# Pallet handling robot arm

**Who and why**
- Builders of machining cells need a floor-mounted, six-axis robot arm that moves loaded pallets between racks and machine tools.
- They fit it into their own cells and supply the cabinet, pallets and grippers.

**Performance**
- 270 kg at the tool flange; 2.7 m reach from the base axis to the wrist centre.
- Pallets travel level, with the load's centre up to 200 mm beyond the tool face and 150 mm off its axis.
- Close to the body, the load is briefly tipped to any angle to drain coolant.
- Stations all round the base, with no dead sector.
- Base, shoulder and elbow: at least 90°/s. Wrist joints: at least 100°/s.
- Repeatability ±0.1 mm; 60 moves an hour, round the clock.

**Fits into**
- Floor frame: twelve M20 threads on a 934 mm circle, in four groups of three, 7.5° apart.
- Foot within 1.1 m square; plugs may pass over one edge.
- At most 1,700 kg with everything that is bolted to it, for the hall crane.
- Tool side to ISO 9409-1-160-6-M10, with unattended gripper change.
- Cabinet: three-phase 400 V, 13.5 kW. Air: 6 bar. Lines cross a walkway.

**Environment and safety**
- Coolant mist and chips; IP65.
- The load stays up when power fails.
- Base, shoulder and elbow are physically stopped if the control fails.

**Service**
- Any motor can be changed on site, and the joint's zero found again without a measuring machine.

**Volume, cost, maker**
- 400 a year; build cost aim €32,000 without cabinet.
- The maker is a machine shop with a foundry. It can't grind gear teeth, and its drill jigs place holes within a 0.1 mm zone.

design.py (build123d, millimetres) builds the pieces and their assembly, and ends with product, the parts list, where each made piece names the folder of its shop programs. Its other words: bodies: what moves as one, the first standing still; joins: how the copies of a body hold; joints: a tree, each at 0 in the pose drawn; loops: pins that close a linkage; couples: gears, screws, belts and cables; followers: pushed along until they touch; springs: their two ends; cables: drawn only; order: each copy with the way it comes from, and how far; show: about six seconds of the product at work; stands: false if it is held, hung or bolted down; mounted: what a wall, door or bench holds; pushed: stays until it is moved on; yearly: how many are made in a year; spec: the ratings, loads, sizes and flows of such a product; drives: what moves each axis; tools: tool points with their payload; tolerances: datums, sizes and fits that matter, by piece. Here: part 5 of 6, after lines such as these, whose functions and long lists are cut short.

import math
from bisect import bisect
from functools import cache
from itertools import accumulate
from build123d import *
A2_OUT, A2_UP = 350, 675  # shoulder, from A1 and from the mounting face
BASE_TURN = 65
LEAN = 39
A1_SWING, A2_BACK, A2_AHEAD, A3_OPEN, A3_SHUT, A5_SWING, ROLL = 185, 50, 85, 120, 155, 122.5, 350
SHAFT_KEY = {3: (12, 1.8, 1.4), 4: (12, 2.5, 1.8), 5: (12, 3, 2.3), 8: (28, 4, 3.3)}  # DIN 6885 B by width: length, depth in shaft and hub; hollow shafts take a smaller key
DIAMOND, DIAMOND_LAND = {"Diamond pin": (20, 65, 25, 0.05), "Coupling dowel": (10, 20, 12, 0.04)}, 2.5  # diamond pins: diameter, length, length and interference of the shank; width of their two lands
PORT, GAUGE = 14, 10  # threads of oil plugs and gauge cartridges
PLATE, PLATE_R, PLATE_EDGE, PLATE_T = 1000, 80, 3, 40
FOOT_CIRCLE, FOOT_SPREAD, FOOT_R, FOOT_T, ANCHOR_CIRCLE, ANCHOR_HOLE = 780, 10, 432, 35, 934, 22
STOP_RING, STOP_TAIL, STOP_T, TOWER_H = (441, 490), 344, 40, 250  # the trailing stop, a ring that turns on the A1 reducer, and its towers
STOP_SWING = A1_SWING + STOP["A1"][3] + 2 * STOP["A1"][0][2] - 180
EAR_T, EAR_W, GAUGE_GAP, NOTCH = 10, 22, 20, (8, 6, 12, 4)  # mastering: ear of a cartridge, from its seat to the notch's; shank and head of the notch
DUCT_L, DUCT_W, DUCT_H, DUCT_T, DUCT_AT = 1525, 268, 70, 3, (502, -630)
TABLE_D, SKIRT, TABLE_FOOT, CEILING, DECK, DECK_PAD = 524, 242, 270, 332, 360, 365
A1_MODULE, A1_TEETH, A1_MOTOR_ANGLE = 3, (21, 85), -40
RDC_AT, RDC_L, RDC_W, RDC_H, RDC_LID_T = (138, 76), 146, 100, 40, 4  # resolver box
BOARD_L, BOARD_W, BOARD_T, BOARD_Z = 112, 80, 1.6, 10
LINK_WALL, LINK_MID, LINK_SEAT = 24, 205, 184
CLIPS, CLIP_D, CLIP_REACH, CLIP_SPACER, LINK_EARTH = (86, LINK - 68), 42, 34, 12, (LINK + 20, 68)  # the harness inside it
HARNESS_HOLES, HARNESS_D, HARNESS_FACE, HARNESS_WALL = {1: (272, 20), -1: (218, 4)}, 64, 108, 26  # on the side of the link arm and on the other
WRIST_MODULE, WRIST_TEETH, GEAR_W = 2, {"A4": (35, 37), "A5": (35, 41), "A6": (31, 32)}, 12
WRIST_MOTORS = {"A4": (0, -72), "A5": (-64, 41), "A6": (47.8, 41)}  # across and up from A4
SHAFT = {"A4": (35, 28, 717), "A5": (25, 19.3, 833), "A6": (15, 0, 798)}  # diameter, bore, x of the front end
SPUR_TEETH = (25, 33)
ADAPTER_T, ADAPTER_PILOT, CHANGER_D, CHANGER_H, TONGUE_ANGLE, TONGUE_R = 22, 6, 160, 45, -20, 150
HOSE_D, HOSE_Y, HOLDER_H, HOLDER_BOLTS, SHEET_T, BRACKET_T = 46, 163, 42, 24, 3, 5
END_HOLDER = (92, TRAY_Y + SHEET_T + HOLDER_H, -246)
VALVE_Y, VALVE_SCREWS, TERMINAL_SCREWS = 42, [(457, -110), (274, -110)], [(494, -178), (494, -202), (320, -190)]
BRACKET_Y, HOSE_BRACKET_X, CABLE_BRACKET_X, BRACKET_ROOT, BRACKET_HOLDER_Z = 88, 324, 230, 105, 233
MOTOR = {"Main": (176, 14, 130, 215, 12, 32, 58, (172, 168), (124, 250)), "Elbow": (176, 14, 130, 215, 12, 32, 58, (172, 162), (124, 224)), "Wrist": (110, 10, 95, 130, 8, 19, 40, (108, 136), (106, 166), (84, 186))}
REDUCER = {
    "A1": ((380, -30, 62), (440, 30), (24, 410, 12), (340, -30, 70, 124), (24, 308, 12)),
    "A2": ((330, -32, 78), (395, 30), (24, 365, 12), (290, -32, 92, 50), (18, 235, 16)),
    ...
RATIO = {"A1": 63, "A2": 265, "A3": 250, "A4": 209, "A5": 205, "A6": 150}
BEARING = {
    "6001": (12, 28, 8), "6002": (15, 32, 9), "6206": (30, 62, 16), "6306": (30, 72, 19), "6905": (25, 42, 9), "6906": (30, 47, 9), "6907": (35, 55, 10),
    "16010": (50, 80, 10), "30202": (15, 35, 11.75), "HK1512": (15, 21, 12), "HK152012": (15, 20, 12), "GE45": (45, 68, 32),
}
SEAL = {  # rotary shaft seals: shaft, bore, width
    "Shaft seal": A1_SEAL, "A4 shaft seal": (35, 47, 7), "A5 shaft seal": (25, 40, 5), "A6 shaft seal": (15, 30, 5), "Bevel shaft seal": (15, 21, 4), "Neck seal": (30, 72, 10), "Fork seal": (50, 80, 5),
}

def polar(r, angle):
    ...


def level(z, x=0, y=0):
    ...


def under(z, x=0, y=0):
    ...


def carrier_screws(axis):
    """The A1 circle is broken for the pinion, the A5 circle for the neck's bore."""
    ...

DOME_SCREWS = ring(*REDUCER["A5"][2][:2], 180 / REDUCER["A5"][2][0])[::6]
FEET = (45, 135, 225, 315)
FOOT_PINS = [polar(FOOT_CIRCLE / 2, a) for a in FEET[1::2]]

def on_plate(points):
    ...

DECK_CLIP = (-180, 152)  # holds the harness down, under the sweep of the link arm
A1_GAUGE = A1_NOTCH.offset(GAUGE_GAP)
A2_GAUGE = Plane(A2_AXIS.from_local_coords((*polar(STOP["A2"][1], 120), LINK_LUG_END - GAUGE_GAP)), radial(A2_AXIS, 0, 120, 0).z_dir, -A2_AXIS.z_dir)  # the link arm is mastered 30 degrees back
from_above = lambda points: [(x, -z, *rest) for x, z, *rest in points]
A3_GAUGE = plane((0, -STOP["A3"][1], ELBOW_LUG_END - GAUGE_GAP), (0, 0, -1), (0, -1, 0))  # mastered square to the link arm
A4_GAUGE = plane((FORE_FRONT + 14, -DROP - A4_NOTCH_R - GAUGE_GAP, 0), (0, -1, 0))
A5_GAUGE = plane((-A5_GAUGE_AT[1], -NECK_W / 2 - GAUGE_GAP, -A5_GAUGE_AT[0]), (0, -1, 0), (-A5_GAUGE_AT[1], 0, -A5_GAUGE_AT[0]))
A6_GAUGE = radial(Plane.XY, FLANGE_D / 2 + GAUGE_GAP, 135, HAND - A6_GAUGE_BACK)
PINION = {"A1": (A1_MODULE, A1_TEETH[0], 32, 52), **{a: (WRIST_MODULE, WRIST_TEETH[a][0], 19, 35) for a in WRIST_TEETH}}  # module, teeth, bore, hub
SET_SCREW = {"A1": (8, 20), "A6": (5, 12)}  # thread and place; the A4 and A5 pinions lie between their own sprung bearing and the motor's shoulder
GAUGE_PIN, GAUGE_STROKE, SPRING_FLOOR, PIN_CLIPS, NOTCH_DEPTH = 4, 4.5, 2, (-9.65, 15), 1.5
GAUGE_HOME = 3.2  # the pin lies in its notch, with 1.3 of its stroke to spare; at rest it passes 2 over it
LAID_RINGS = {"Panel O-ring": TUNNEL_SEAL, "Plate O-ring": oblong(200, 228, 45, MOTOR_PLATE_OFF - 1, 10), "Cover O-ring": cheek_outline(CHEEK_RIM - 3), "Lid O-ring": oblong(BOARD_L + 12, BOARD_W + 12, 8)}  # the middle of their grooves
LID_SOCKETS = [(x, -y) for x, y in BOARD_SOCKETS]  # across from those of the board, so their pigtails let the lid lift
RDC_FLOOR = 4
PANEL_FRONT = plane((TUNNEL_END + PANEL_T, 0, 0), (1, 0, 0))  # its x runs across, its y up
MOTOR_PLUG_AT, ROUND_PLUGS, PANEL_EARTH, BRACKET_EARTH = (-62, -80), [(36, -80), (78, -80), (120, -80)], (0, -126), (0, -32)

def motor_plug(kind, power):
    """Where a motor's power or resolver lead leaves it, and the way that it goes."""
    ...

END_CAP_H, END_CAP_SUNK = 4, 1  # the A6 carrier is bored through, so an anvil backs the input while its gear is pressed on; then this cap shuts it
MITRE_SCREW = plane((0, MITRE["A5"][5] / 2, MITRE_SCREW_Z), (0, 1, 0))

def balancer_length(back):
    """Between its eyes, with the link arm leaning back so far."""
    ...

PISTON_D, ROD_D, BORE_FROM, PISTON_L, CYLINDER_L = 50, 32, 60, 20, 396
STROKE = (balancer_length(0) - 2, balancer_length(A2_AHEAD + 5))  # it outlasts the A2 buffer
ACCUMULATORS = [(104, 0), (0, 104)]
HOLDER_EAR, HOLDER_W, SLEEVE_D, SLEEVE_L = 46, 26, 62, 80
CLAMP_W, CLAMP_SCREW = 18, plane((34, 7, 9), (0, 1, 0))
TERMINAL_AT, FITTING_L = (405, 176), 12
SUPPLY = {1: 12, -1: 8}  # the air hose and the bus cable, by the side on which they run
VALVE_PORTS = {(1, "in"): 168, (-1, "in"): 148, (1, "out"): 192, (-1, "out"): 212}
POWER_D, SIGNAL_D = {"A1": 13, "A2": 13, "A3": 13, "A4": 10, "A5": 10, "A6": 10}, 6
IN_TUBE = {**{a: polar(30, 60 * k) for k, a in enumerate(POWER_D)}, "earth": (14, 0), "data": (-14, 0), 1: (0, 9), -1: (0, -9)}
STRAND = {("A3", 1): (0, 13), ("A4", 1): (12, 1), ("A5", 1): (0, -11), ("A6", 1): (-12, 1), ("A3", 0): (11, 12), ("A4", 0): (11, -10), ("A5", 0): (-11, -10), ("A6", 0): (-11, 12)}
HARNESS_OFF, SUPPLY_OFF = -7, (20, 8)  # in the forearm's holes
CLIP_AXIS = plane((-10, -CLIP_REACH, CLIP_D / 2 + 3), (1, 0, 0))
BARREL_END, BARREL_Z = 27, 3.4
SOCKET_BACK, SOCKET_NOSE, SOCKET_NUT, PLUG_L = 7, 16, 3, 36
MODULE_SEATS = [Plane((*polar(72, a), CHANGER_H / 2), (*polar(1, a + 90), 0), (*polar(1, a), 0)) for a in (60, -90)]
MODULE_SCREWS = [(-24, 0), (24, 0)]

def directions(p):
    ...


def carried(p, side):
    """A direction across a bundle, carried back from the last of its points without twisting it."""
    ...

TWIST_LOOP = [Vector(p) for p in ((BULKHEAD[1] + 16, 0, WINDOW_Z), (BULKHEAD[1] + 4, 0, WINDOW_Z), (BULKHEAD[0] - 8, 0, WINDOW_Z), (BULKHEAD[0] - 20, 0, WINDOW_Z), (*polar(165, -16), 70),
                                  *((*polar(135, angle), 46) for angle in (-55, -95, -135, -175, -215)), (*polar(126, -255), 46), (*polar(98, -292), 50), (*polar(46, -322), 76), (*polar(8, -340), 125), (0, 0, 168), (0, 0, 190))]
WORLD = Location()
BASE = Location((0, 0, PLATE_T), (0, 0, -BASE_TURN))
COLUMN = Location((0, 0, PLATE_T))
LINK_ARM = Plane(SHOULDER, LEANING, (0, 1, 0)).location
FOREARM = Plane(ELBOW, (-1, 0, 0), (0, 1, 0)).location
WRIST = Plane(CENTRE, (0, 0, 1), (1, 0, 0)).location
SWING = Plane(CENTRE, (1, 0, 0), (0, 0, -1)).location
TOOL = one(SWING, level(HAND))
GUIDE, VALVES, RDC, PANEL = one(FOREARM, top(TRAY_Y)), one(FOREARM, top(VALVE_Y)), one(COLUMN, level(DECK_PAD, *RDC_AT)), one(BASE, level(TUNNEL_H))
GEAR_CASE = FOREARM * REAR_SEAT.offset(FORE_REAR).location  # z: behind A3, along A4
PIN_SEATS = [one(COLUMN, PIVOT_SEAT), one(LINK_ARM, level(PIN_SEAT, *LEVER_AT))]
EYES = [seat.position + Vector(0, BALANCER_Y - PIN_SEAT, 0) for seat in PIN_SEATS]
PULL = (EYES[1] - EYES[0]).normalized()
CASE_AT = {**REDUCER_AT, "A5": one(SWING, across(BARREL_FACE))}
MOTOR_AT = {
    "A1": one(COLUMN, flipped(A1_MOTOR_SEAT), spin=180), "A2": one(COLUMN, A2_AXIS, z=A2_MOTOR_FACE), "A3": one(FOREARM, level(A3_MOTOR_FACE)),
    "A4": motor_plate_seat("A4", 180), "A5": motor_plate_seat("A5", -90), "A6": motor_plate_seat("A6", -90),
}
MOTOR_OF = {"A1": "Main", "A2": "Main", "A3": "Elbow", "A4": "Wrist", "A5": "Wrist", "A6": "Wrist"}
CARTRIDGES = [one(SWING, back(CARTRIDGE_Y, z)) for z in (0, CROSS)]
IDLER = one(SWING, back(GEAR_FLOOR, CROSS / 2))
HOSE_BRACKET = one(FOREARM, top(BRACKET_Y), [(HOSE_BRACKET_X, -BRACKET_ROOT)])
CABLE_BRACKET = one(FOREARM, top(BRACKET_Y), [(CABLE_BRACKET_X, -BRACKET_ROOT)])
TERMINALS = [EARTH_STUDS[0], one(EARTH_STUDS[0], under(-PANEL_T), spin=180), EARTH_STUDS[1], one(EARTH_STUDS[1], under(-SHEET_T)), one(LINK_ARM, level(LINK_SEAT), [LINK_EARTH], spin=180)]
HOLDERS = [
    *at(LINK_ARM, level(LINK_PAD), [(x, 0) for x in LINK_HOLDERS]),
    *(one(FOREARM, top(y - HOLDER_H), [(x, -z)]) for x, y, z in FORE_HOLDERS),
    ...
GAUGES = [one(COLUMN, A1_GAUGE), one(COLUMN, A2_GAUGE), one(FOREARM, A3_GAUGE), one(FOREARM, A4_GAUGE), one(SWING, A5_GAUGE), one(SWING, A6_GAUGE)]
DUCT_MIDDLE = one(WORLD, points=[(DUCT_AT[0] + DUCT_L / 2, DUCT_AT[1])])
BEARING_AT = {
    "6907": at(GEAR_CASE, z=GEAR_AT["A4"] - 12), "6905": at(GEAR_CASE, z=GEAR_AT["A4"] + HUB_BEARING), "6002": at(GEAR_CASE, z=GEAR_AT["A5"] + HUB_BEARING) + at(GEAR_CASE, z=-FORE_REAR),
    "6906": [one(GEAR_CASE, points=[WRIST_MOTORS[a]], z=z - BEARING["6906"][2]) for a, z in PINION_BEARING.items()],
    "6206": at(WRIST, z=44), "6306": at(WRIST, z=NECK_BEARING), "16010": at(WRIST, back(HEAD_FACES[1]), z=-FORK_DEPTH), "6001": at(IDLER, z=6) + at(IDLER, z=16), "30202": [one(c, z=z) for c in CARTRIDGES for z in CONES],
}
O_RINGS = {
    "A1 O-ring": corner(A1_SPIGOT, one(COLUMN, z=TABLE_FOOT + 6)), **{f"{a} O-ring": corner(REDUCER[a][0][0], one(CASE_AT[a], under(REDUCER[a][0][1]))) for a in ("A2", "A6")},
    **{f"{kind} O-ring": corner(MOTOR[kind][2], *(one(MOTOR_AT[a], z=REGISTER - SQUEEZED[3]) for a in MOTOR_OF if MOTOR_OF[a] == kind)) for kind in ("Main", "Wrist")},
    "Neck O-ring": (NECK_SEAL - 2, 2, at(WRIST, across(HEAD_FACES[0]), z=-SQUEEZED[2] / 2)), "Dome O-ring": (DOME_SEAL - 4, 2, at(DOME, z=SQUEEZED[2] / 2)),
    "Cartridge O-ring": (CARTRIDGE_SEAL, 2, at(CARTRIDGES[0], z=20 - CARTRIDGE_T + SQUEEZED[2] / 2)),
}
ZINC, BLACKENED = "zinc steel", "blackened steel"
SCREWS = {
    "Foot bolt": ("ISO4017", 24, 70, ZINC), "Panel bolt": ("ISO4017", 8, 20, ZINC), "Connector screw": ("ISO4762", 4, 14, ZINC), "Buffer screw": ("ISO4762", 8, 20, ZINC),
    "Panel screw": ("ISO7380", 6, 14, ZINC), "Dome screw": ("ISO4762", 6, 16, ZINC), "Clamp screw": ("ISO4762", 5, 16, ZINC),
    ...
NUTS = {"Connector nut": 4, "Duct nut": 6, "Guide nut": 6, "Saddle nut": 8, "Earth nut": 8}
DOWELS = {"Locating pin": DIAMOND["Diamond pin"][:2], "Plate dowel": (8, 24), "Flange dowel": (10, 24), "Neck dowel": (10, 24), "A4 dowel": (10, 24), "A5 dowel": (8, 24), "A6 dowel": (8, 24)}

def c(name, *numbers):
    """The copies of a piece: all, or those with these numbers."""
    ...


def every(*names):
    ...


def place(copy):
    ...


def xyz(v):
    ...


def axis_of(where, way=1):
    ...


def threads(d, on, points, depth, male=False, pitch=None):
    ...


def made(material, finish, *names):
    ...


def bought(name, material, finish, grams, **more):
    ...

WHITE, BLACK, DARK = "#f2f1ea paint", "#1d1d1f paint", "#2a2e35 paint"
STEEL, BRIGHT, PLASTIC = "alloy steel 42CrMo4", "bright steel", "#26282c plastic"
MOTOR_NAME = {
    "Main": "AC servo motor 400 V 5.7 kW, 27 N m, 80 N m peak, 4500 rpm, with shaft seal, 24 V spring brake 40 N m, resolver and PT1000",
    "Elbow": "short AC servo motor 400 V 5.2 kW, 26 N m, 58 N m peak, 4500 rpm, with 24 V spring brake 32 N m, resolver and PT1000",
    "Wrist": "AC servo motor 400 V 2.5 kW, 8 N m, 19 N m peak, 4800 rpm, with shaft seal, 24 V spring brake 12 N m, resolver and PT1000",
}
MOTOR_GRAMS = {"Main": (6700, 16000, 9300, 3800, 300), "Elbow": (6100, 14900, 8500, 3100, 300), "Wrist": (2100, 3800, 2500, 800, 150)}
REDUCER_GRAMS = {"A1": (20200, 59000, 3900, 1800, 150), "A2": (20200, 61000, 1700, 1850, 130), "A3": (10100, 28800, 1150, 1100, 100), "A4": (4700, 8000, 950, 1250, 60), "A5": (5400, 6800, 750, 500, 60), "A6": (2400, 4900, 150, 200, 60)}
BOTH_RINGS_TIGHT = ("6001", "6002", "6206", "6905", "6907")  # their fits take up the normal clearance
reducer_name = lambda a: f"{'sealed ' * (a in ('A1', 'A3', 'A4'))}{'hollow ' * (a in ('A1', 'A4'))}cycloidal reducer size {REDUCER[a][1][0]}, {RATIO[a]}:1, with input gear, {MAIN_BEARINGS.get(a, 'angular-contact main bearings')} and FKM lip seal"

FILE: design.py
BALANCER = "hydropneumatic counterbalance cylinder 50/32, stroke 300, 175 bar, with two 0.75 l accumulators, gauge, fill valve, bellows and eyes with maintenance-free spherical plain bearings GE45 UK-2RS"
PIECES = {
    **made("mild steel S235", BRIGHT, "Base plate"),
    **made("ductile iron", BLACK, "Base frame"),
    **made("ductile iron", WHITE, "Rotating column", "Link arm", "Wrist neck", "Swing frame"),
    **made("aluminium A356", WHITE, "Forearm", "A5 cover"),  # the foundry delivers its A356 in the T6 temper
    **made("aluminium A356", DARK, "Wrist housing"),
    **made("aluminium 6061-T6", WHITE, "Side cover", "Resolver box"),
    **made("aluminium 6061-T6", DARK, "Motor plate"),
    **made("aluminium 7075-T6", "anodised aluminium", "Tool adapter"),
    **made("aluminium 5052-H32", WHITE, "Resolver lid"),
    **made("structural steel S355", WHITE, "Floor duct", "Floor ramp", "Guide tray", "Guide rail", "Guide bridge", "Guide hook", "Valve cover", "Harness bracket"),
    **made("structural steel S355", BLACK, "Connector panel", "Base apron", "Hose bracket", "Cable bracket"),
    **made("case-hardening steel 16MnCr5", BRIGHT, "A6 bevel shaft"),
    **made(STEEL, BRIGHT, *(f"{a} {part}" for a in PINION for part in ("pinion", "gear")), "Cross gear", "Idler gear"),  # finished after their quench, and nitrided
    **made("bearing steel 100Cr6", BRIGHT, *(f"{a} drive shaft" for a in SHAFT)),  # needles run on them
    **made(STEEL, BRIGHT, "A5 bevel shaft", "Cross shaft", "Idler pin", "Bearing cartridge", "Gauge notch"),
    **made(STEEL, "blackened steel", "Balancer pin", "Pin cap", "Carrier washer", "Tool flange"),
    **made("structural steel S355", "blackened steel", "Trailing stop"),
    **made("stainless steel 303", "stainless steel", "Gauge cartridge", "Gauge pin"),
    **made("stainless steel 304", "stainless steel", "Gauge spring"),
    **made("acetal (POM)", PLASTIC, "Cable tube"),
    **made("FR4", "green", "Resolver board"),
    **{name: {"bought": f"{standard} M{d}x{length}", "finish": finish} for name, (standard, d, length, finish) in SCREWS.items()},
    **{name: {"bought": f"ISO10511 M{d}", "finish": ZINC} for name, d in NUTS.items()},
    **{name: {"bought": f"ISO2338 {d}x{length}"} for name, (d, length) in DOWELS.items()},
    **{name: bought(f"straight diamond locating pin {d} x {length}, shank {d + tight}, lands {DIAMOND_LAND} wide, hardened and ground", "steel", BRIGHT, grams) for (name, (d, length, _, tight)), grams in zip(DIAMOND.items(), (120, 10))},
    **{f"{kind} motor {part}": bought(MOTOR_NAME[kind], material, finish, grams) for kind in MOTOR for (part, material, finish), grams in zip((("case", "aluminium", "#2b2b2d paint"), ("stator", "copper", "copper"), ("rotor", "steel", BRIGHT), ("brake", "steel", "zinc steel"), ("resolver", "steel", "brass")), MOTOR_GRAMS[kind])},
    **{f"{a} {part}": bought(reducer_name(a), material, finish, grams) for a in REDUCER for (part, material, finish), grams in zip((("reducer case", "steel", BLACK if a == "A1" else WHITE), ("reducer carrier", "steel", "blackened steel"), ("reducer input", "steel", BRIGHT), ("main bearing", "bearing steel 100Cr6", BRIGHT), ("lip seal", "rubber FKM", "#5a3a28 rubber")), REDUCER_GRAMS[a])},
    **{f"Bearing {name} {part}": bought(f"{'single-row tapered' if name == '30202' else 'deep groove ball'} bearing {name}{' C3' * (name in BOTH_RINGS_TIGHT)}, {' x '.join(map(str, BEARING[name]))}", "bearing steel 100Cr6", BRIGHT, round(share * (BEARING[name][1] ** 2 - BEARING[name][0] ** 2) * BEARING[name][2] * 0.0044))
       for name in BEARING_AT for part, share in (("inner", 0.3), ("outer", 0.7))},
    "A5 mitre gear": bought("mitre gear of a lapped pair, module 2.5, 23 teeth, case-hardened, with keyway", "case-hardening steel 16MnCr5", BRIGHT, 140, threads=threads(4, MITRE_SCREW, [(0, 0)], 5)),
    "A6 mitre gear": bought("mitre gear of a lapped pair, module 2, 19 teeth, case-hardened, with keyway", "case-hardening steel 16MnCr5", BRIGHT, 60),
    **{f"Key {w}": bought(f"parallel key DIN6885 B {w} x {w} x {SHAFT_KEY[w][0]}, steel C45", "steel C45", BRIGHT, round(0.00785 * w * w * SHAFT_KEY[w][0], 1)) for w in (3, 4, 5)},
    "A5 shim": bought("laminated shim ring 30 x 38 x 1, peeled to set the backlash", "stainless steel 304", "stainless steel", 3),
    "A6 shim": bought("laminated shim ring 15 x 21 x 1, peeled to set the backlash", "stainless steel 304", "stainless steel", 1),
    "Plate shim": bought("laminated shim ring 26 x 32 x 1, peeled to leave the shafts 0.1 of end play", "stainless steel 304", "stainless steel", 2),
    "Needle bearing": bought("drawn cup needle bearing HK1512, 15 x 21 x 12", "bearing steel 100Cr6", BRIGHT, 11),
    "Thrust bearing": bought("needle thrust bearing AXK1528 with two washers AS1528, 15 x 28 x 4", "bearing steel 100Cr6", BRIGHT, 10),
    "Eye bearing": bought(BALANCER, "bearing steel 100Cr6", BRIGHT, 175), "Eye ball": bought(BALANCER, "bearing steel 100Cr6", "chrome", 225),
    "Snap ring": bought("snap ring for shafts SW 15, 15 x 1.2, groove 14.4 x 1.3", "spring steel", "blackened steel", 0.7, flexible=True),
    "Cage ring": bought("snap ring for shafts SW 25, 25 x 1.2, groove 24.4 x 1.3", "spring steel", "blackened steel", 1.3, flexible=True),
    "A5 needle cage": bought("needle roller and cage assembly K25x29x13, greased for life", "bearing steel 100Cr6", BRIGHT, 10),
    "A6 needle cage": bought("caged drawn cup needle bearing HK152012, 15 x 20 x 12, greased for life", "bearing steel 100Cr6", BRIGHT, 8),
    "Wave washer": bought("wave spring washer for a 47 bearing bore, 46.6 x 39.2 x 0.6, 3.9 free and 2.2 fitted, 90 N", "spring steel", BRIGHT, 2.3, flexible=True),
    "Gauge clip": {"bought": "DIN6799 3.2"},
    "Bore circlip": bought("bore circlip DIN 472 72 x 2.5", "spring steel", "blackened steel", 18, flexible=True),
    "Shaft circlip": bought("shaft circlip DIN 471 30 x 1.5", "spring steel", "blackened steel", 3, flexible=True),
    "Idler circlip": bought("shaft circlip DIN 471 12 x 1", "spring steel", "blackened steel", 0.5, flexible=True),
    "Balancer cylinder": bought(BALANCER, "steel", BLACK, 11500, threads=threads(20, under(CYLINDER_L - 46), [(x, -y) for x, y in ACCUMULATORS], 16, False, 1.5)),
    "Accumulator": bought(BALANCER, "steel", BLACK, 2900, threads=threads(20, level(14), [(0, 0)], 14, True, 1.5)), "Balancer rod": bought(BALANCER, "steel", "chrome", 3300), "Rod bellows": bought(BALANCER, "rubber NBR", "black rubber", 40),
    "Foot washer": bought("conical spring washer DIN 6796 24, pressed flat", "spring steel", "zinc steel", 90),
    "Buffer": bought("solid polyurethane buffer 56 x 40, 95 Shore A, with steel foot plate for M8", "TPU", "#ece8da plastic", 150),
    "Oil plug": bought("headless oil plug M14x1.5 x 10 with taper thread, to DIN 906", "mild steel S235", "zinc steel", 9.4, threads=threads(PORT, Plane.XY, [(0, 0)], 10, True)),
    **{name: {"bought": f"ORING {bore}x{cord}", "material": "rubber NBR", "finish": "black rubber"} for name, (bore, cord, _) in O_RINGS.items()},
    **{name: bought(f"O-ring {round(face.outer_wire().length / math.pi) - 2} x 2, NBR 70, laid in an oblong groove", "rubber NBR", "black rubber", round(face.outer_wire().length / 250, 1)) for name, face in LAID_RINGS.items()},
    **{name: bought(f"rotary shaft seal {shaft} x {d} x {high}, FKM", "rubber FKM", "#5a3a28 rubber", round((d * d - shaft * shaft) * high / 800, 1)) for name, (shaft, d, high) in SEAL.items()},
    "Sealing cap": bought(f"gearbox sealing cap VK {REDUCER['A6'][3][3]} x {END_CAP_H}, NBR on a steel cup", "rubber NBR", "black rubber", 3),
    "Sealing ring": bought("flat sealing ring DIN 7603 5 x 9 x 1, copper, for M5", "copper", "copper", 0.4),
    "Tube grommet": bought("slit, ribbed multi-cable grommet for a 96 hole, ten cables, with strain relief", "rubber NBR", "black rubber", 190),
    **{f"{end} grommet": bought("slit, ribbed multi-cable grommet for a 64 hole, ten cables, with strain relief", "rubber NBR", "black rubber", 100) for end in ("Inlet", "Outlet")},
    "Harness clip": bought("P-clip 42 mm, band 20 wide, rubber-lined steel, M8", "mild steel S235", "zinc steel", 38),
    "Clip spacer": bought("steel spacer 8.4 x 16 x 12", "mild steel S235", "zinc steel", 14),
    "Ring terminal": bought("insulated cable lug for M8, 6 mm2", "copper, tinned", "tin", 2.4),
    "Tube washer": {"bought": "ISO7089 M6", "finish": ZINC},
    "Lid socket": bought("M12 panel connector, 8 pins, A-coded, rear mount, IP67, with seal and 120 pigtail to a JST PH plug", "brass", "nickel", 22, threads=threads(12, level(SOCKET_NOSE), [(0, 0)], SOCKET_NOSE, True, 1)),
    "Socket nut": bought("lock nut M12x1", "brass", "nickel", 3, threads=threads(12, level(SOCKET_NUT), [(0, 0)], SOCKET_NUT, False, 1)),
    "Lead plug": bought("M12 cable connector, 8 pins, A-coded, screened, IP67, moulded on its lead", "TPU", PLASTIC, 14, threads=threads(12, Plane.XY, [(0, 0)], 7, False, 1)),
    # The lead with 24 V and the data link is coded apart, so it fits no resolver's socket
    "Supply socket": bought("M12 panel connector, 4 pins, B-coded, rear mount, IP67, with seal and 120 pigtail to a JST XH plug", "brass", "nickel", 22, threads=threads(12, level(SOCKET_NOSE), [(0, 0)], SOCKET_NOSE, True, 1)),
    "Supply plug": bought("M12 cable connector, 4 pins, B-coded, screened, IP67, moulded on its lead", "TPU", PLASTIC, 14, threads=threads(12, Plane.XY, [(0, 0)], 7, False, 1)),
    "Motor connector": bought("heavy-duty modular connector size 24B, bulkhead housing with hood, 690 V, keyed: 3 modules of 3 x 70 A, 2 of 6 x 16 A, 1 of 12 x 10 A, earth and screen frame", "aluminium A380", "#c9c9c4 paint", 900),
    "Round connector": bought("keyed bulkhead connector M25 with plug, for data, field bus or air", "brass", "nickel", 140, threads=threads(25, Plane.XY, [(0, 0)], 14, True, 1.5)),
    "Lock nut": bought("lock nut M25x1.5", "brass", "nickel", 10, threads=threads(25, level(4), [(0, 0)], 4, False, 1.5)),
    "Holder saddle": bought("system holder for 46 mm protective hose, lower half", "PA6-GF30", PLASTIC, 70, threads=threads(6, level(HOLDER_H), [(0, -HOLDER_EAR), (0, HOLDER_EAR)], 14)),
    "Holder cap": bought("system holder for 46 mm protective hose, upper half", "PA6-GF30", PLASTIC, 70),
    "Holder sleeve": bought("sliding sleeve for 46 mm protective hose", "PA6", PLASTIC, 90),
    "Clamp sleeve": bought("ribbed clamp sleeve, fixed point for 46 mm protective hose", "PA6", PLASTIC, 95),
    "Hose spring": bought("hose return spring 4 x 62, pitch 28 free and 21 fitted, stainless", "stainless steel 304", "stainless steel", 900, flexible=True),
    "Spring seat": bought("split spring seat for 46 mm protective hose", "PA6", PLASTIC, 30),
    "Spring clamp": bought("ribbed spring clamp for 46 mm protective hose", "PA6", PLASTIC, 55, threads=threads(5, CLAMP_SCREW.offset(-8), [(0, 0)], 8)),
    "Valve terminal": bought("valve terminal, 8 valves, 24 V 12 W, with field bus node", "aluminium", "#4a4e55 paint", 2400, threads=threads(5, Plane.XY, from_above(TERMINAL_SCREWS), 12)),
    "Tool coupling": bought("pneumatic tool changer, robot side, 300 kg, locks without air", "aluminium 7075-T6", "#e9e9e4 paint", 4200, threads=[t for on in MODULE_SEATS for t in threads(6, on, MODULE_SCREWS, 13)]),
    "Air module": bought("tool changer air module, 4 ports, 6 bar", "aluminium", "#d9a52b paint", 520),
    "Signal module": bought("tool changer signal module, 19 pins, 24 V 3 A", "aluminium", "#d8d8d4 paint", 480),
}
PIECES["Gauge cartridge"]["threads"] = threads(GAUGE, level(-3), [(0, 0)], 6, True)
for name, ears in (("Rotating column", (A1_GAUGE, A2_GAUGE)), ("Forearm", (A3_GAUGE, A4_GAUGE)), ("Swing frame", (A5_GAUGE, A6_GAUGE))):
    PIECES[name]["threads"] = [thread for on in ears for thread in threads(GAUGE, on, [(0, 0)], EAR_T)]
PIECES["A5 reducer case"]["threads"] = threads(6, level(REDUCER["A5"][1][1]), DOME_SCREWS, 13)
for a in ("A2", "A3", "A4", "A6"):
    PIECES[f"{a} reducer carrier"]["threads"] = threads(REDUCER[a][4][2], level(REDUCER[a][3][2]), carrier_screws(a), 1.8 * REDUCER[a][4][2] + 3)

MOTOR_NUMBER = {"A1": 1, "A2": 2, "A3": 1, "A4": 1, "A5": 2, "A6": 3}
motor = lambda a, *parts: [f"{MOTOR_OF[a]} motor {part}-{MOTOR_NUMBER[a]}" for part in parts or ("case", "stator", "brake", "resolver")]
ring_of = lambda a: every(f"{a} reducer case", f"{a} main bearing", f"{a} lip seal")
reducer = lambda a: ring_of(a) + every(f"{a} reducer carrier", f"{a} reducer input")
carrier = lambda a: every(f"{a} reducer carrier", f"{a} carrier screw")
case = lambda a: ring_of(a) + c(f"{a} case screw")
inner, outer = (lambda name, *n: c(f"Bearing {name} inner", *n)), (lambda name, *n: c(f"Bearing {name} outer", *n))

span = lambda name, first, last: c(name, *range(first, last + 1))
pairs = lambda name, *numbers: c(name, *(2 * n - k for n in numbers for k in (1, 0)))
saddle_screws = lambda *n: [copy for k in n for copy in (pairs("Saddle screw", k) if k < len(HOLDERS) else c("Bracket bolt"))]
sleeves = lambda *n: [f"Holder sleeve-{k}" if k < 5 else f"Clamp sleeve-{k - 4}" for k in n]
holders = lambda *n: [*c("Holder saddle", *n), *sleeves(*n), *c("Holder cap", *n), *saddle_screws(*n), *pairs("Holder screw", *n)]
clips = lambda *n: [copy for name in ("Clip spacer", "Harness clip", "Clip screw") for copy in c(name, *n)]
gauges = lambda *n: c("Gauge cartridge", *n) + c("Gauge spring", *n)
buffers = lambda n: pairs("Buffer", n) + pairs("Buffer screw", n)
mitre = lambda n: [*c("A6 mitre gear", n), *c("Key 5", n), *c("Snap ring", n), *c("A6 shim", n - 1)[: n - 1]]
cross_shaft = lambda n: [*c("Cross shaft", n), *c("Cross gear", n), *c("Key 5", n + 4), *c("Snap ring", n + 4), *c("A6 shim", n + 3), *mitre(n + 1), *pairs("Bearing 30202 inner", n)]
pin = lambda n: [copy for name in ("Balancer pin", "Eye ball", "Pin cap", "Pin screw") for copy in c(name, n)]
set_screw_of = lambda a: {"A1": c("A1 set screw"), "A6": c("Wrist set screw")}.get(a, [])
spindle = lambda a: motor(a, "rotor") + c(f"{a} pinion") + (set_screw_of(a) or inner("6906", MOTOR_NUMBER[a]))
BODIES = {
    "base": c("Base plate"),
    "trailing stop": c("Trailing stop"),
    "column": [*every("Rotating column", "Cable tube", "Tube washer", "Tube screw", "Resolver box", "Box screw", "Resolver board", "Board screw", "Resolver lid", "Lid screw", "Lid socket", "Socket nut", "Lead plug", "Supply socket", "Supply plug", "Main motor screw"),
               *every("Shaft seal", "A1 O-ring", "A2 O-ring", "Main O-ring", "Lid O-ring"), *span("Sealing ring", 1, 4), *c("Tube grommet", 1), *clips(3), *holders(7), *carrier("A1"), *case("A2"), *motor("A1"), *motor("A2"), *buffers(2), *pin(1), *gauges(1, 2), *c("Oil plug", 1, 2, 3, 14)],
    "A1 input": every("A1 reducer input", "A1 gear"), "A1 rotor": spindle("A1"), "A2 rotor": motor("A2", "rotor") + c("A2 reducer input"),
    "balancer": every("Balancer cylinder", "Accumulator") + c("Eye bearing", 1), "balancer rod": every("Balancer rod", "Rod bellows") + c("Eye bearing", 2),
    "link arm": [*every("Link arm", "Harness bracket", "Earth screw"), *clips(1, 2), *c("Ring terminal", 5), *carrier("A2"), *carrier("A3"), *pin(2), *holders(1, 2), *c("Dress screw", 1, 2), *c("Gauge notch", 2, 3), *c("Oil plug", 15)],
    "forearm": [*every("Forearm", "Motor plate", "Plate screw", "Plate dowel", "Elbow motor screw", "Wrist motor screw", "Guide tray", "Guide rail", "Guide bridge", "Guide hook", "Guide screw", "Guide nut", "Valve cover", "Valve terminal", "Terminal screw", "Hose bracket", "Cable bracket", "Saddle nut", "Hose spring", "Spring seat", "Spring clamp", "Clamp screw"),
                *every("Plate O-ring", "Wrist O-ring", "Plate shim", "Wave washer", "A4 shaft seal", "Inlet grommet", "Outlet grommet"), *c("Ring terminal", 3, 4), *c("Earth bolt", 2), *c("Earth nut", 2),
                *case("A3"), *case("A4"), *(copy for a in ("A3", *WRIST_MOTORS) for copy in motor(a)), *buffers(3), *holders(3, 4, 6, 8), *c("Dress screw")[2:], *outer("6907"), *outer("6906"), *outer("6002", 2), *gauges(3, 4), *c("Oil plug", 4, 5, 17)],
    "A3 rotor": motor("A3", "rotor") + c("A3 reducer input"), **{f"{a} rotor": spindle(a) for a in WRIST_MOTORS},
    "A4 shaft": every("A4 drive shaft", "A4 gear", "A4 reducer input", "A5 shaft seal") + c("Key 3", 2) + inner("6907") + outer("6905"),
    "A5 shaft": every("A5 drive shaft", "A5 gear", "A5 bevel shaft", "Needle bearing", "Mitre set screw", "A5 needle cage", "Cage ring", "A6 needle cage", "A6 shaft seal", "Bevel shaft seal")
    + [f"{name}-1" for name in ("Key 3", "Key 4", "Shaft circlip", "A5 mitre gear", "A5 shim")] + inner("6905") + outer("6002", 1) + inner("6206") + inner("6306"),
    "A6 shaft": every("A6 drive shaft", "A6 gear", "A6 bevel shaft", "Thrust bearing") + mitre(1) + c("Key 5", 7) + c("Snap ring", 7) + inner("6002"),
    "wrist": [*every("Wrist housing", "Wrist neck", "Neck screw", "Bore circlip", "Neck dowel", "A4 dowel", "A5 dowel", "Carrier washer", "Neck O-ring", "Neck seal", "Fork seal"), *carrier("A4"), *carrier("A5"), *outer("6206"), *outer("6306"), *outer("16010"), *c("Gauge notch", 4, 5), *c("Oil plug", 6, 7, 8, 9, 16)],
    "A5 input": c("A5 reducer input") + c("A5 mitre gear", 2) + c("Key 4", 2) + c("A5 shim", 2) + c("Shaft circlip", 2),
    "swing frame": [*every("Swing frame", "Side cover", "Cover screw", "A5 cover", "Dome screw", "Idler pin", "Idler circlip", "A6 O-ring", "Dome O-ring", "Cover O-ring", "Bearing cartridge", "Cartridge O-ring", "Cartridge screw"), *span("Sealing ring", 5, 8), *case("A5"), *case("A6"),
                    *outer("30202"), *inner("16010"), *inner("6001"), *gauges(5, 6), *span("Oil plug", 10, 13)],
    "upper cross shaft": cross_shaft(1), "idler": c("Idler gear") + outer("6001"), "lower cross shaft": cross_shaft(2),
    "A6 input": c("A6 reducer input") + mitre(4),
    "flange": [*every("Tool flange", "Sealing cap", "A6 dowel", "Flange dowel", "Tool adapter", "Adapter screw", "Tool coupling", "Coupling dowel", "Coupling screw", "Air module", "Signal module", "Module screw"), *carrier("A6"), *holders(5), *c("Gauge notch", 6)],
    **{f"A{n} gauge": c("Gauge pin", n) + pairs("Gauge clip", n) for n in range(1, 7)},
}


def fits(how, host, *guests):
    return [[copy, host, how] for guest in guests for copy in guest]


JOINS = [
    *fits("press", "Base plate-1", every("Locating pin", "Diamond pin")), *fits("press", "A1 reducer input-1", c("A1 gear")), *fits("press", "Rotating column-1", c("Balancer pin", 1)), *fits("press", "Link arm-1", c("Balancer pin", 2)),
    *fits("press", "Rotating column-1", c("Shaft seal")), *fits("press", "Cable tube-1", c("Tube grommet", 1)), *fits("press", "Base frame-1", c("Tube grommet", 2)),
    *fits("press", "Forearm-1", c("Plate dowel"), outer("6907"), every("A4 shaft seal", "Inlet grommet", "Outlet grommet")), *fits("press", "Motor plate-1", outer("6002", 2)),
    *fits("press", "A4 pinion-1", inner("6906", 1)), *fits("press", "A5 pinion-1", inner("6906", 2)),
    *fits("press", "A4 drive shaft-1", c("A4 gear"), inner("6907")), *fits("press", "A4 gear-1", outer("6905"), c("A5 shaft seal")), *fits("press", "A5 drive shaft-1", c("A5 gear"), inner("6905")), *fits("press", "A5 gear-1", outer("6002", 1), c("A6 shaft seal")),
    *fits("press", "A6 drive shaft-1", c("A6 gear"), inner("6002")), *fits("snap", "A5 drive shaft-1", c("Cage ring")), *fits("press", "A5 drive shaft-1", c("A6 needle cage")),
    *fits("press", "A4 reducer carrier-1", c("A4 dowel")), *fits("press", "A5 reducer carrier-1", c("A5 dowel")), *fits("press", "A6 reducer carrier-1", every("A6 dowel", "Sealing cap")), *fits("press", "Wrist housing-1", c("Neck dowel")), *fits("press", "Tool adapter-1", c("Coupling dowel")),
    *([notch, f"{host}-1", "press"] for notch, host in zip(c("Gauge notch"), ("Base frame", "Link arm", "Link arm", "Wrist housing", "Wrist neck", "Tool flange"))), *(join for n in range(1, 7) for join in fits("snap", f"Gauge pin-{n}", pairs("Gauge clip", n))),
    *fits("press", "A5 bevel shaft-1", inner("6206"), inner("6306"), every("Needle bearing", "Bevel shaft seal")), *fits("snap", "A5 bevel shaft-1", c("Shaft circlip", 1)),
    *fits("press", "A6 bevel shaft-1", c("A6 mitre gear", 1)), *fits("snap", "A6 bevel shaft-1", c("Snap ring", 1, 7)),
    *fits("press", "Wrist neck-1", outer("6206"), outer("6306"), outer("16010"), every("Neck seal", "Fork seal")), *fits("snap", "Wrist neck-1", c("Bore circlip")),
    *fits("press", "A5 reducer input-1", c("A5 mitre gear", 2)), *fits("snap", "A5 reducer input-1", c("Shaft circlip", 2)), *fits("press", "A6 reducer input-1", c("A6 mitre gear", 4)), *fits("snap", "A6 reducer input-1", c("Snap ring", 4)),
    *(join for n in (1, 2) for join in fits("press", f"Cross shaft-{n}", c("Cross gear", n), c("A6 mitre gear", n + 1), pairs("Bearing 30202 inner", n))
      + fits("snap", f"Cross shaft-{n}", c("Snap ring", n + 1, n + 4)) + fits("press", f"Bearing cartridge-{n}", pairs("Bearing 30202 outer", n))),
    *fits("press", "Swing frame-1", c("Idler pin")), *fits("press", "Idler pin-1", inner("6001")), *fits("snap", "Idler pin-1", c("Idler circlip")), *fits("press", "Idler gear-1", outer("6001")),
    *fits("press", "Tool flange-1", c("Flange dowel")), *fits("press", "Balancer rod-1", c("Rod bellows")), *(join for n in (1, 2) for join in fits("press", f"Balancer pin-{n}", c("Eye ball", n))),
    # The spring's ends grip their seats; the front seat bears on a sliding sleeve, the rear one is clamped on the hose
    *fits("press", "Holder sleeve-4", c("Spring seat", 1)), *fits("press", "Hose spring-1", every("Spring seat", "Spring clamp")),
]


def hinge(name, on, moves, copy, way=1, **more):
    """A hinge about the axis of a copy, through the middle of its length."""
    where = place(copy) * Location((0, 0, more.pop("z", 0)))
    return {"name": name, "type": "hinge", "on": on, "moves": moves, "at": xyz(where.position), "axis": axis_of(where, way), **more}


A3_DRAWN = 90 + LEAN
GAUGE_ON = dict(enumerate(("column", "column", "forearm", "forearm", "swing frame", "swing frame"), 1))
# A1 to A3 meet buffers just past their ranges; the wrist axes are limited by the controller alone. The ranges are the arm's own: each cell sets its software limits of A4 and A6 to suit its tool hose.
JOINTS = [
    hinge("A1", "base", "column", "A1 reducer case-1", range=[-A1_SWING - BASE_TURN, A1_SWING - BASE_TURN], z=15),
    hinge("A2", "column", "link arm", "A2 reducer case-1", -1, range=[LEAN - A2_BACK, LEAN + A2_AHEAD], z=20),
    hinge("A3", "link arm", "forearm", "A3 reducer case-1", -1, range=[-A3_OPEN - A3_DRAWN, A3_SHUT - A3_DRAWN], z=14),
    hinge("A4", "forearm", "wrist", "A4 reducer case-1", range=[-ROLL, ROLL], z=4),
    hinge("A5", "wrist", "swing frame", "A5 reducer case-1", range=[-A5_SWING - 90, A5_SWING - 90]),
    hinge("A6", "swing frame", "flange", "A6 reducer case-1", range=[-ROLL, ROLL]),
    hinge("trailing stop", "base", "trailing stop", "Trailing stop-1", z=STOP_T / 2, range=[-STOP_SWING, STOP_SWING]),
    hinge("A1 input", "column", "A1 input", "A1 reducer input-1", z=20), hinge("A1 rotor", "column", "A1 rotor", motor("A1", "rotor")[0], -1, z=-60),
    hinge("A2 rotor", "column", "A2 rotor", motor("A2", "rotor")[0], z=-60),
    *(hinge(f"{a} rotor", "forearm", f"{a} rotor", motor(a, "rotor")[0], 1 if a == "A3" else -1, z=-60) for a in ("A3", *WRIST_MOTORS)),
    *(hinge(f"{a} shaft", "forearm", f"{a} shaft", f"{a} gear-1", z=-5) for a in SHAFT),
    hinge("A5 input", "swing frame", "A5 input", "A5 reducer input-1"), hinge("A6 input", "swing frame", "A6 input", "A6 reducer input-1"),
    hinge("upper cross shaft", "swing frame", "upper cross shaft", "Cross shaft-1"), hinge("idler", "swing frame", "idler", "Idler gear-1", z=GEAR_W / 2), hinge("lower cross shaft", "swing frame", "lower cross shaft", "Cross shaft-2"),
    hinge("balancer", "column", "balancer", "Eye bearing-1"),
    *({"name": f"A{n} gauge", "type": "slide", "on": link, "moves": f"A{n} gauge", "at": xyz(GAUGES[n - 1].position), "axis": axis_of(GAUGES[n - 1], -1), "range": [0, GAUGE_HOME if n == 4 else GAUGE_STROKE]} for n, link in GAUGE_ON.items()),
    {"name": "balancer rod", "type": "slide", "on": "balancer", "moves": "balancer rod", "at": xyz(EYES[0] + PULL * (CYLINDER_L - 12)), "axis": xyz(PULL), "range": [round(v - balancer_length(LEAN), 2) for v in STROKE]},
]


def couple(follows, drive, ratio, follower, driver, unit=False):
    return {"follows": follows, "drive": drive, "ratio": ratio, "between": [follower, driver], **({"unit": True} if unit else {})}


def reduction(a, follows, sign):
    """The A5 input is counted from its case, which is the output."""
    return couple(follows, a, sign * RATIO[a] - (a == "A5"), f"{a} reducer input-1", f"{a} reducer carrier-1", True)


SPUR_STAGE = SPUR_TEETH[0] / SPUR_TEETH[1]
COUPLES = [
    reduction("A1", "A1 input", 1), couple("A1 rotor", "A1 input", -A1_TEETH[1] / A1_TEETH[0], "A1 pinion-1", "A1 gear-1"),
    reduction("A2", "A2 rotor", -1), reduction("A3", "A3 rotor", -1), reduction("A4", "A4 shaft", -1), reduction("A5", "A5 input", 1), reduction("A6", "A6 input", 1),
    couple("A5 shaft", "A5 input", -RATIO["A5"] / (RATIO["A5"] - 1), "A5 mitre gear-1", "A5 mitre gear-2"),
    couple("lower cross shaft", "A6 input", -1, "A6 mitre gear-3", "A6 mitre gear-4"), couple("idler", "lower cross shaft", -SPUR_STAGE, "Idler gear-1", "Cross gear-2"),
    couple("upper cross shaft", "idler", -1 / SPUR_STAGE, "Cross gear-1", "Idler gear-1"), couple("A6 shaft", "upper cross shaft", -1, "A6 mitre gear-1", "A6 mitre gear-2"),
    *(couple(f"{a} rotor", f"{a} shaft", -gear / pinion, f"{a} pinion-1", f"{a} gear-1") for a, (pinion, gear) in WRIST_TEETH.items()),
]
# Torques: the motor's, times the ratio, times 0.85 (A1 to A3) or 0.8 (wrist); the peaks of A1 and A2 are the reducers' limits.
DRIVES = [{"joint": a, "by": motor(a, "stator", "rotor"), "rated": rated, "peak": peak, "speed": speed, "brake": True, **({"with": also} if also else {})}
          for a, rated, peak, speed, also in (("A1", 5800, 15000, 105, None), ("A2", 6050, 17500, 101, None), ("A3", 5500, 12000, 107, None), ("A4", 1400, 3350, 122, None), ("A5", 1500, 3600, 113, "A4"), ("A6", 950, 2200, 175, "A5"))]


# ---------------------------------------------------------------- tolerances
PIN_ZONE = 0.1  # diameter of the zone in which the jigs hold the holes of the base's pins
TOLERANCES = {name: {"features": [{"at": xyz((x, y, thick / 2)), "size": "H7", "position": PIN_ZONE} for x, y in points]}
              for name, thick, points in (("Base frame", FOOT_T, FOOT_PINS), ("Base plate", PLATE_T, on_plate(FOOT_PINS)))}


# ---------------------------------------------------------------- order of assembly
def put(copies, travel=0, way=1, by=None):
    """One step: the copies come along the axis of by, or of the first of them."""
    return [{"put": copies, **({"from": axis_of(by or place(copies[0]), way), "travel": travel} if travel else {})}]


def each(copies, travel, way=1):
    """Copies that each come along their own axis; those that share a direction share a step."""
    ways = {}
    for copy in copies:
        ways.setdefault(tuple(round(v, 3) + 0 for v in axis_of(place(copy))), []).append(copy)
    return [step for same in ways.values() for step in put(same, travel, way)]


def aside(name, steps, travel, by, way=1):
    return [{"group": name, "steps": steps}, *put([f"@{name}"], travel, way, by)]


def bearing(name, n, travel, way=1):
    return put(inner(name, n) + outer(name, n), travel, way)


def holder_steps(*n, sleeve_steps=None):
    nuts = [copy for k in n if k in (6, 8) for copy in pairs("Saddle nut", k // 2 - 2)]
    return [*each(c("Holder saddle", *n), 90), *each(saddle_screws(*n), 60), *each(nuts, 14), *(sleeve_steps or each(sleeves(*n), 90)), *each(c("Holder cap", *n), 70), *each(pairs("Holder screw", *n), 60)]


def earth_steps(n):
    return [*put(c("Ring terminal", 2 * n - 1), 10), *put(c("Earth bolt", n), 25), *put(c("Ring terminal", 2 * n), 14), *put(c("Earth nut", n), 14)]


def foot_steps(name, lift):
    """They come in from outside, under the column."""
    return [{"put": pairs(name, k + 1), "path": [[0, 0, lift], xyz((*polar(500, angle - BASE_TURN), 0))]} for k, angle in enumerate(FEET)]


def buffer_steps(n):
    return each(pairs("Buffer", n), 45) + each(pairs("Buffer screw", n), 60)


def gauge_steps(n):
    """The pin goes in with its spring, is pressed down, and takes its second clip."""
    clip = lambda k: [{"put": c("Gauge clip", k), "from": xyz(-Plane(GAUGES[n - 1]).x_dir), "travel": 8}]
    steps = put(c("Gauge cartridge", n)) + put(c("Gauge spring", n), 25) + aside(f"gauge pin {n}", put(c("Gauge pin", n)) + clip(2 * n), 40, GAUGES[n - 1]) + clip(2 * n - 1)
    return aside(f"gauge {n}", steps, 18, GAUGES[n - 1])


def motor_steps(a):
    whole, n = motor(a) + motor(a, "rotor"), MOTOR_NUMBER[a]
    screws = put(span(f"{MOTOR_OF[a]} motor screw", 4 * n - 3, 4 * n), 260)
    seal = put(c(f"{MOTOR_OF[a]} O-ring", n), 300, -1) if a != "A3" else []
    if a not in SET_SCREW:
        return seal + put(whole, 300, -1) + screws
    return seal + aside(f"{a} motor", put(whole) + put(c(f"{a} pinion"), 100) + put(set_screw_of(a), 30), 300, MOTOR_AT[a], -1) + screws


def laid_in(key, travel):
    """A key comes along its shaft and drops into its keyway."""
    on = Plane(place(key[0]))
    return [{"put": key, "path": [xyz(on.x_dir * 3.2), xyz(on.z_dir * travel)]}]


def mitre_steps(n):
    return put(c("Key 5", n), 25, -1) + put(c("A6 mitre gear", n), 30, -1) + put(c("Snap ring", n), 10)


def cartridge_steps(n):
    """Taper roller bearings come apart: the cups are pressed into the bare cartridge and the cones onto the shaft, so no press acts through the rollers."""
    cups = put(c("Bearing cartridge", n)) + put(outer("30202", 2 * n - 1), 20, -1) + put(outer("30202", 2 * n), 20)
    steps = [*put(c("Cross shaft", n)), *mitre_steps(n + 1), *put(c("A6 shim", n), 70), *put(inner("30202", 2 * n - 1), 70), *aside(f"cartridge {n}", cups, 70, CARTRIDGES[n - 1]), *put(inner("30202", 2 * n), 45),
             *put(c("A6 shim", n + 3), 30), *put(c("Key 5", n + 4), 25), *put(c("Cross gear", n), 40), *put(c("Snap ring", n + 4), 10)]
    seal, rings = (put(c("Cartridge O-ring"), 60, -1), put(span("Sealing ring", 5, 8), 50)) if n == 1 else ([], [])
    return aside(f"cross shaft {n}", steps + seal, 110, CARTRIDGES[n - 1]) + rings + put(span("Cartridge screw", 4 * n - 3, 4 * n), 70)


def gear_steps(a, name, key):
    """Seal, bearing and gear go on the rear end of a shaft."""
    seal = put(c(f"{a} shaft seal"), 80, -1) if a != "A4" else []
    return seal + bearing(name, 1, 80) + laid_in(key, 50) + put(c(f"{a} gear"), 50)


def pinion_steps(a):
    return put(c("Wave washer", MOTOR_NUMBER[a]), 130) + aside(f"{a} pinion", put(c(f"{a} pinion")) + bearing("6906", MOTOR_NUMBER[a], 30, -1), 130, GEAR_CASE)


def geared(a, steps):
    """A mitre gear goes on a reducer's input before the reducer goes in."""
    return aside(f"{a} reducer", put(reducer(a)) + steps, 130, CASE_AT[a])


BASE_STEPS = [
    *put(c("Base frame")), *put(reducer("A1"), 160), *put(c("A1 case screw"), 70), *put(c("A1 gear"), 50), *buffer_steps(1), *put(c("Trailing stop"), 160), *put(c("Gauge notch", 1), 20), *put(c("Tube grommet", 2), 40), *put(c("Panel O-ring"), 20),
    *aside("panel", put(c("Connector panel")) + put(c("Motor connector"), 30) + put(c("Connector screw"), 130) + put(c("Connector nut"), 20) + put(c("Round connector"), 30) + put(c("Lock nut"), 20) + earth_steps(1), 260, PANEL * PANEL_FRONT.location), *put(c("Panel screw"), 30), *put(c("Base apron"), 20), *put(c("Panel bolt"), 30),
    *put(c("A1 O-ring"), 80), *aside("column", put(c("Rotating column")) + put(c("Shaft seal"), 140, -1) + put(c("Oil plug", 14), 30), 150, COLUMN), *put(c("A1 carrier screw"), 320),
]
BEVEL_STEPS = [
    *put(c("A5 bevel shaft")), *put(c("Needle bearing", 1), 30, -1), *put(c("Needle bearing", 2), 60), *bearing("6206", 1, 50, -1),
    *put(c("A5 shim", 1), 30, -1), *put(c("Key 4", 1), 20, -1), *put(c("A5 mitre gear", 1), 30, -1), *put(c("Mitre set screw"), 15), *bearing("6306", 1, 240), *put(c("Shaft circlip", 1), 220),
    *put(c("A6 bevel shaft"), 430), *put(c("Snap ring", 7), 80), *put(c("Bevel shaft seal"), 80), *put(c("Thrust bearing"), 30, -1), *mitre_steps(1),
]
NECK_STEPS = [*put(c("Wrist neck")), *aside("bevel shafts", BEVEL_STEPS, 220, WRIST), *put(c("Bore circlip"), 260), *put(c("Neck seal"), 260), *bearing("16010", 1, 30), *put(c("Fork seal"), 30), *put(c("Gauge notch", 5), 20), *put(c("Oil plug", 9), 30)]
SWING_STEPS = [
    *aside("swing frame", [*put(c("Swing frame")), *put(c("Idler pin"), 60), *cartridge_steps(2), *put(c("A6 O-ring"), 40, -1), *geared("A6", put(c("A6 shim", 3), 30, -1) + mitre_steps(4) + put(c("Sealing cap"), 20) + put(c("A6 dowel"), 30)), *put(c("A6 case screw"), 50), *each(c("Oil plug", 12, 13), 20)], 200, SWING),
    *put(c("Neck O-ring"), 70), *geared("A5", put(c("A5 dowel"), 30, -1) + put(c("A5 shim", 2), 30, -1) + laid_in(c("Key 4", 2), -30) + put(c("A5 mitre gear", 2), 40, -1) + put(c("Shaft circlip", 2), 10)),
    *put(c("A5 carrier screw"), 120), *cartridge_steps(1), *put(c("A5 case screw"), 80), *put(c("Dome O-ring"), 50), *put(c("A5 cover"), 60), *put(c("Dome screw"), 80), *put(c("Oil plug", 10), 30),
    *aside("idler", put(c("Idler gear")) + bearing("6001", 1, 20, -1) + bearing("6001", 2, 20), 50, IDLER), *put(c("Idler circlip"), 30),
    *put(c("Cover O-ring"), 20), *put(c("Side cover"), 30), *put(c("Cover screw"), 30), *put(c("Oil plug", 11), 30),
]
A5_SHAFT_STEPS = [*put(c("A5 drive shaft")), *put(c("A6 needle cage"), 290, -1), *put(c("Cage ring", 1), 720, by=GEAR_CASE), *put(c("A5 needle cage"), 720), *put(c("Cage ring", 2), 720)]
SHAFT_STEPS = [  # the inner shafts come from the front
    *put(c("A4 drive shaft")), *gear_steps("A4", "6907", c("Key 3", 2)), *aside("A5 shaft", A5_SHAFT_STEPS, 1020, GEAR_CASE, -1), *gear_steps("A5", "6905", c("Key 3", 1)),
    *put(c("A6 drive shaft"), 1020, -1), *gear_steps("A6", "6002", c("Key 5", 7)), *bearing("6002", 2, 30),
]
ORDER = [
    *put(c("Base plate")), *put(every("Locating pin", "Diamond pin"), 80), *aside("base", BASE_STEPS, 100, BASE), *foot_steps("Foot washer", 20), *foot_steps("Foot bolt", 80), *aside("duct", put(c("Floor duct")) + put(c("Floor ramp"), 40) + put(c("Duct screw"), 30) + put(c("Duct nut"), 20), 100, DUCT_MIDDLE),
    *put(c("Cable tube"), 230), *put(c("Tube washer"), 20), *put(c("Tube screw"), 40), *put(c("Tube grommet", 1), 40), *(step for copy in clips(3) for step in put([copy], 60)), *holder_steps(7), *motor_steps("A1"),
    *put(c("Resolver box"), 300), *put(span("Sealing ring", 1, 4), 50), *put(c("Box screw"), 60), *put(c("Resolver board"), 50), *put(c("Board screw"), 50), *put(c("Lid O-ring"), 20),
    *aside("lid", put(c("Resolver lid")) + put(every("Lid socket", "Supply socket"), 30, -1) + put(c("Socket nut"), 20), 40, RDC), *put(c("Lid screw"), 30), *put(every("Lead plug", "Supply plug"), 20),
    *put(c("A2 O-ring"), 50, -1), *put(reducer("A2"), 130), *put(c("A2 case screw"), 110), *motor_steps("A2"), *buffer_steps(2), *each(span("Oil plug", 1, 3), 30),
    *aside("link arm", put(c("Link arm")) + put(c("Gauge notch", 2, 3), 20), 120, LINK_ARM), *put(c("A2 carrier screw"), 200), *put(c("Balancer pin"), 80),
    *put(every("Balancer cylinder", "Accumulator", "Balancer rod", "Rod bellows", "Eye bearing", "Eye ball"), 160, by=PIN_SEATS[0]), *put(c("Pin cap"), 30), *put(c("Pin screw"), 40),
    *put(c("Harness bracket"), 40), *put(c("Dress screw", 1, 2), 100), *holder_steps(1, 2), *put(c("Oil plug", 15), 30),
    *aside("forearm", put(c("Forearm")) + put(reducer("A3"), 150) + put(c("A3 case screw"), 90) + buffer_steps(3) + each(every("Inlet grommet", "Outlet grommet"), 45), 120, FOREARM, -1), *put(c("A3 carrier screw"), 140), *motor_steps("A3"),
    *put(c("Clip spacer", 1, 2), 140), *put(c("Harness clip", 1, 2), 140), *put(c("Clip screw", 1, 2), 140), *put(c("Ring terminal", 5), 80), *put(c("Earth screw"), 80),
    *aside("A4 reducer", put(reducer("A4")) + put(c("A4 dowel"), 30), 100, CASE_AT["A4"]), *put(c("A4 case screw"), 80), *aside("housing", put(c("Wrist housing")) + put(c("Gauge notch", 4), 20) + put(c("Neck dowel"), 90, -1), 100, WRIST, -1), *put(c("Carrier washer"), 280), *put(c("A4 carrier screw"), 300),
    *aside("neck", NECK_STEPS, 330, WRIST, -1), *put(c("Neck screw"), 300), *SWING_STEPS,
    *put(c("A4 shaft seal"), 130, -1), *pinion_steps("A4"), *aside("shafts", SHAFT_STEPS, 1020, GEAR_CASE), *pinion_steps("A5"),
    *put(c("Plate shim"), 20), *put(c("Plate dowel"), 30), *put(c("Plate O-ring"), 30, -1), *put(c("Motor plate"), 40), *put(c("Plate screw"), 40), *(step for a in WRIST_MOTORS for step in motor_steps(a)), *each(c("Oil plug", 4, 5, 6, 7, 8, 16, 17), 30),
    *aside("flange", put(c("Tool flange")) + put(c("Gauge notch", 6), 20) + put(c("Flange dowel"), 30), 40, TOOL), *put(c("A6 carrier screw"), 50), *aside("adapter", put(c("Tool adapter")) + put(c("Coupling dowel"), 30), 30, TOOL), *put(c("Adapter screw"), 40), *holder_steps(5),
    *(step for n in GAUGE_ON for step in gauge_steps(n)), *put(c("Tool coupling"), 100), *put(c("Coupling screw"), 90), *put(c("Air module"), 40), *put(c("Signal module"), 40), *each(c("Module screw"), 80),
    *aside("valves", put(c("Valve cover")) + put(c("Valve terminal"), 90, -1) + put(c("Terminal screw"), 20), 150, VALVES), *put(span("Dress screw", 7, 8), 30),
    *aside("hose bracket", put(c("Hose bracket")) + holder_steps(8), 150, HOSE_BRACKET), *aside("cable bracket", put(c("Cable bracket")) + earth_steps(2), 40, CABLE_BRACKET), *put(span("Dress screw", 9, 12), 30), *holder_steps(3),
    *aside("guide", put(c("Guide tray")) + holder_steps(6), 120, GUIDE), *put(span("Dress screw", 3, 6), 30),
    *holder_steps(4, sleeve_steps=aside("spring", put(c("Hose spring")) + put(every("Spring seat", "Spring clamp"), 40) + put(c("Clamp screw"), 25) + put(c("Holder sleeve", 4), 30, by=place("Spring seat-1")), 100, GUIDE)),
    *aside("rail", put(c("Guide rail")) + put(c("Guide bridge"), 60) + put(c("Guide hook"), 60) + put(span("Guide screw", 5, 8), 30) + put(span("Guide nut", 5, 8), 20), 100, GUIDE),
    *each(span("Guide screw", 1, 4), 18), *each(span("Guide nut", 1, 4), 14),
]


# ---------------------------------------------------------------- cables
def path(link, frame, *points):
    return [(link, (frame * Location(p)).position) for p in points]


def lead(d, finish, points, start=None, end=None):
    """A cable through points; start and end are its directions there, if a plug sets them."""
    ways = directions([v for _, v in points])
    ways = [start or ways[0], *ways[1:-1], end or ways[-1]]
    return {"d": d, "finish": finish, "through": [[link, xyz(v), xyz(way)] for (link, v), way in zip(points, ways)]}


def beside(points, u, v, side=Plane(FOREARM).x_dir):
    """A strand of a bundle that runs through points, u and v off its middle: at its end, u lies along side."""
    p = [q for _, q in points]
    return [(link, q + across * u + way.cross(across) * v) for (link, q), way, across in zip(points, directions(p), carried(p, side))]


def into_motor(a, power):
    """The last two points of a lead, and its direction at the plug."""
    (x, y, z), way = motor_plug(MOTOR_OF[a], power)
    link = "column" if a in ("A1", "A2") else "forearm"
    points = path(link, MOTOR_AT[a], tuple(Vector(x, y, z) + Vector(way) * 28), (x, y, z))
    return points, (points[1][1] - points[0][1]).normalized()


SOCKET_TOP = RDC_FLOOR + BOARD_Z + BOARD_T + 6  # of the sockets on the resolver board
PLUG_TOP = RDC_H + SOCKET_NOSE + PLUG_L
UP, PANEL_OUT = Vector(0, 0, 1), Plane(PANEL * PANEL_FRONT.location).z_dir
on_panel = lambda x, y, *depths: path("base", PANEL * PANEL_FRONT.location, *((x, y, z) for z in depths))


def rising(plug, name):
    """From the back of a connector through the bulkhead, round the twist loop, up the A1 tube and through its grommet."""
    u, v = IN_TUBE[name]
    return on_panel(*plug, -15, -22) + beside(path("base", BASE, *map(tuple, TWIST_LOOP)), u, v, Plane(BASE).x_dir) + path("column", BASE, *((u, v, DECK_PAD + z) for z in (-20, 14, 24)))


def through_forearm(u, v):
    """In at one grommet and out at the other, u forward and v up from their middles."""
    return path("forearm", FOREARM, *((x + u, y + v, side * z) for side, (x, y) in HARNESS_HOLES.items() for z in (118, 112, 76, 66)[::side]))


def through_clip(x):
    return [(x + way * 14, 0, LINK_SEAT + CLIP_SPACER + CLIP_AXIS.origin.Z) for way in (-1, 1)]


def at_terminal(link, n):
    """The first two points of an earth lead."""
    return path(link, TERMINALS[n - 1], *((BARREL_END + x, 0, BARREL_Z) for x in (0, 15)))


deck_clip = lambda way: (DECK_CLIP[0] + way * 14, DECK_CLIP[1] - CLIP_REACH, DECK_PAD + CLIP_SPACER + CLIP_AXIS.origin.Z)
HARNESS = (path("column", COLUMN, (-44, 72, 470), (-112, 92, 412), deck_clip(1), deck_clip(-1), (-275, 130, 382), (-355, 195, 368), (-400, 290, 400), (-405, 345, 500))
           + path("link arm", LINK_ARM, (-85, 35, 340), (-15, 18, 268), *through_clip(CLIPS[0]), (300, 0, 250), (700, 0, 250), (950, 0, 228), *through_clip(CLIPS[1]), (1146, 4, 264), (1128, 4, 326), (1060, -45, 366))
           + path("forearm", FOREARM, (205, 50, 325), (245, 50, 230), (262, 28, 165)) + through_forearm(HARNESS_OFF, 0))


def on_forearm(a, power):
    """From the forearm's left side to a motor: over the A3 motor, under the tray."""
    k = 2 * (MOTOR_NUMBER[a] - 1) + power
    z = -178 + 13 * k
    if a == "A3":
        return path("forearm", FOREARM, (204, -14 + 26 * power, -178))
    last = {"A4": [(-200, 30 - 22 * power, z + 6), (-250, -85 + 10 * power, -112 + 10 * power)], "A5": [(-205, 102, -100 + 18 * power)], "A6": [(-180, 110, z + 20), (-235, 104, -5 + 25 * power)]}[a]
    return path("forearm", FOREARM, (178, 10, -194 + 7 * k), (132, 42, -188 + 9 * k), (100, 98, z), (-70, 106, z), *last)


def motor_lead(a, power):
    """Power, brake and earth from the motor connector; resolver and temperature from the resolver box."""
    k = list(MOTOR_OF).index(a)
    last, way = into_motor(a, power)
    if power:
        first, start = rising((MOTOR_PLUG_AT[0] + 13 * (k - 2.5), MOTOR_PLUG_AT[1]), a), -PANEL_OUT
    else:
        first, start = path("column", RDC, *((*LID_SOCKETS[k], PLUG_TOP + z) for z in (0, 6)), (LID_SOCKETS[k][0] - 40, LID_SOCKETS[k][1], PLUG_TOP + 38 + 7 * k)), UP
    if a == "A1":
        middle = path("column", COLUMN, *([(-22, -6, 470), (-32, 8, 548)] if power else [(10, 45, 545)]))
    elif a == "A2":
        middle = path("column", COLUMN, *([(-10, -50, 470), (-50, -170, 590)] if power else [(-20, 20, 520), (-70, -150, 650)]), (-150, -222, A2_UP + (-22 if power else 22)))
    else:
        middle = beside(HARNESS, *STRAND[a, power]) + on_forearm(a, power)
    return lead(POWER_D[a] if power else SIGNAL_D, "#3b3b3e rubber" if power else "#8d8d92 rubber", first + middle + last, start, way)


def from_duct(d, plug, out, y):
    return lead(d, "black rubber", path("base", WORLD, (DUCT_AT[0] + 160, y, 20), (DUCT_AT[0], y, 20)) + on_panel(*plug, out + 3 * d + 20, out), end=-PANEL_OUT)


def through_holder(link, n, way=1):
    return path(link, HOLDERS[n - 1], *((way * x, 0, HOLDER_H) for x in (-SLEEVE_L / 2 - 4, SLEEVE_L / 2 + 4)))

def supply_line(side, plug, module):
    """Air or field bus: from the panel into the supply hose, from its end to the valve terminal, on into the tool hose, and from its end to the coupling."""
    d, face = SUPPLY[side], TERMINAL_AT[0] - 100 - FITTING_L
    port = lambda way, *reach: path("forearm", VALVES, *((face - x, VALVE_PORTS[side, way], -14) for x in reach))
    runs = [rising(ROUND_PLUGS[plug], side) + path("column", COLUMN, (-24 + 8 * side, 40, 444)) + path("column", HOLDERS[6], *((-SLEEVE_L / 2 - x, -9 * side, HOLDER_H + z) for x, z in ((40, 6), (4, 0)))),
            path("forearm", FOREARM, (HOSE_BRACKET_X, 46 + 8 * side, 190), (304, 34 + 8 * side, 156)) + through_forearm(SUPPLY_OFF[0], side * SUPPLY_OFF[1]) + port("in", 8, 0),
            port("out", 0, 12) + path("forearm", FOREARM, (215, 6, -238 + 9 * side), (128, 34, -256 + 9 * side), (160, 100, -256 + 9 * side), (182, 146, -250 + 9 * side), (136, END_HOLDER[1], END_HOLDER[2] + 9 * side))]
    last = path("flange", HOLDERS[4], *((x - TONGUE_R, side * y, z) for x, y, z in ((106, 8, HOLDER_H), (89, 26, 38), (76, 56, 27)))) + path("flange", place(module), (-33 * side, 0, 16))
    return [*(lead(d, "black rubber", run) for run in runs), lead(6, "black rubber", last)]
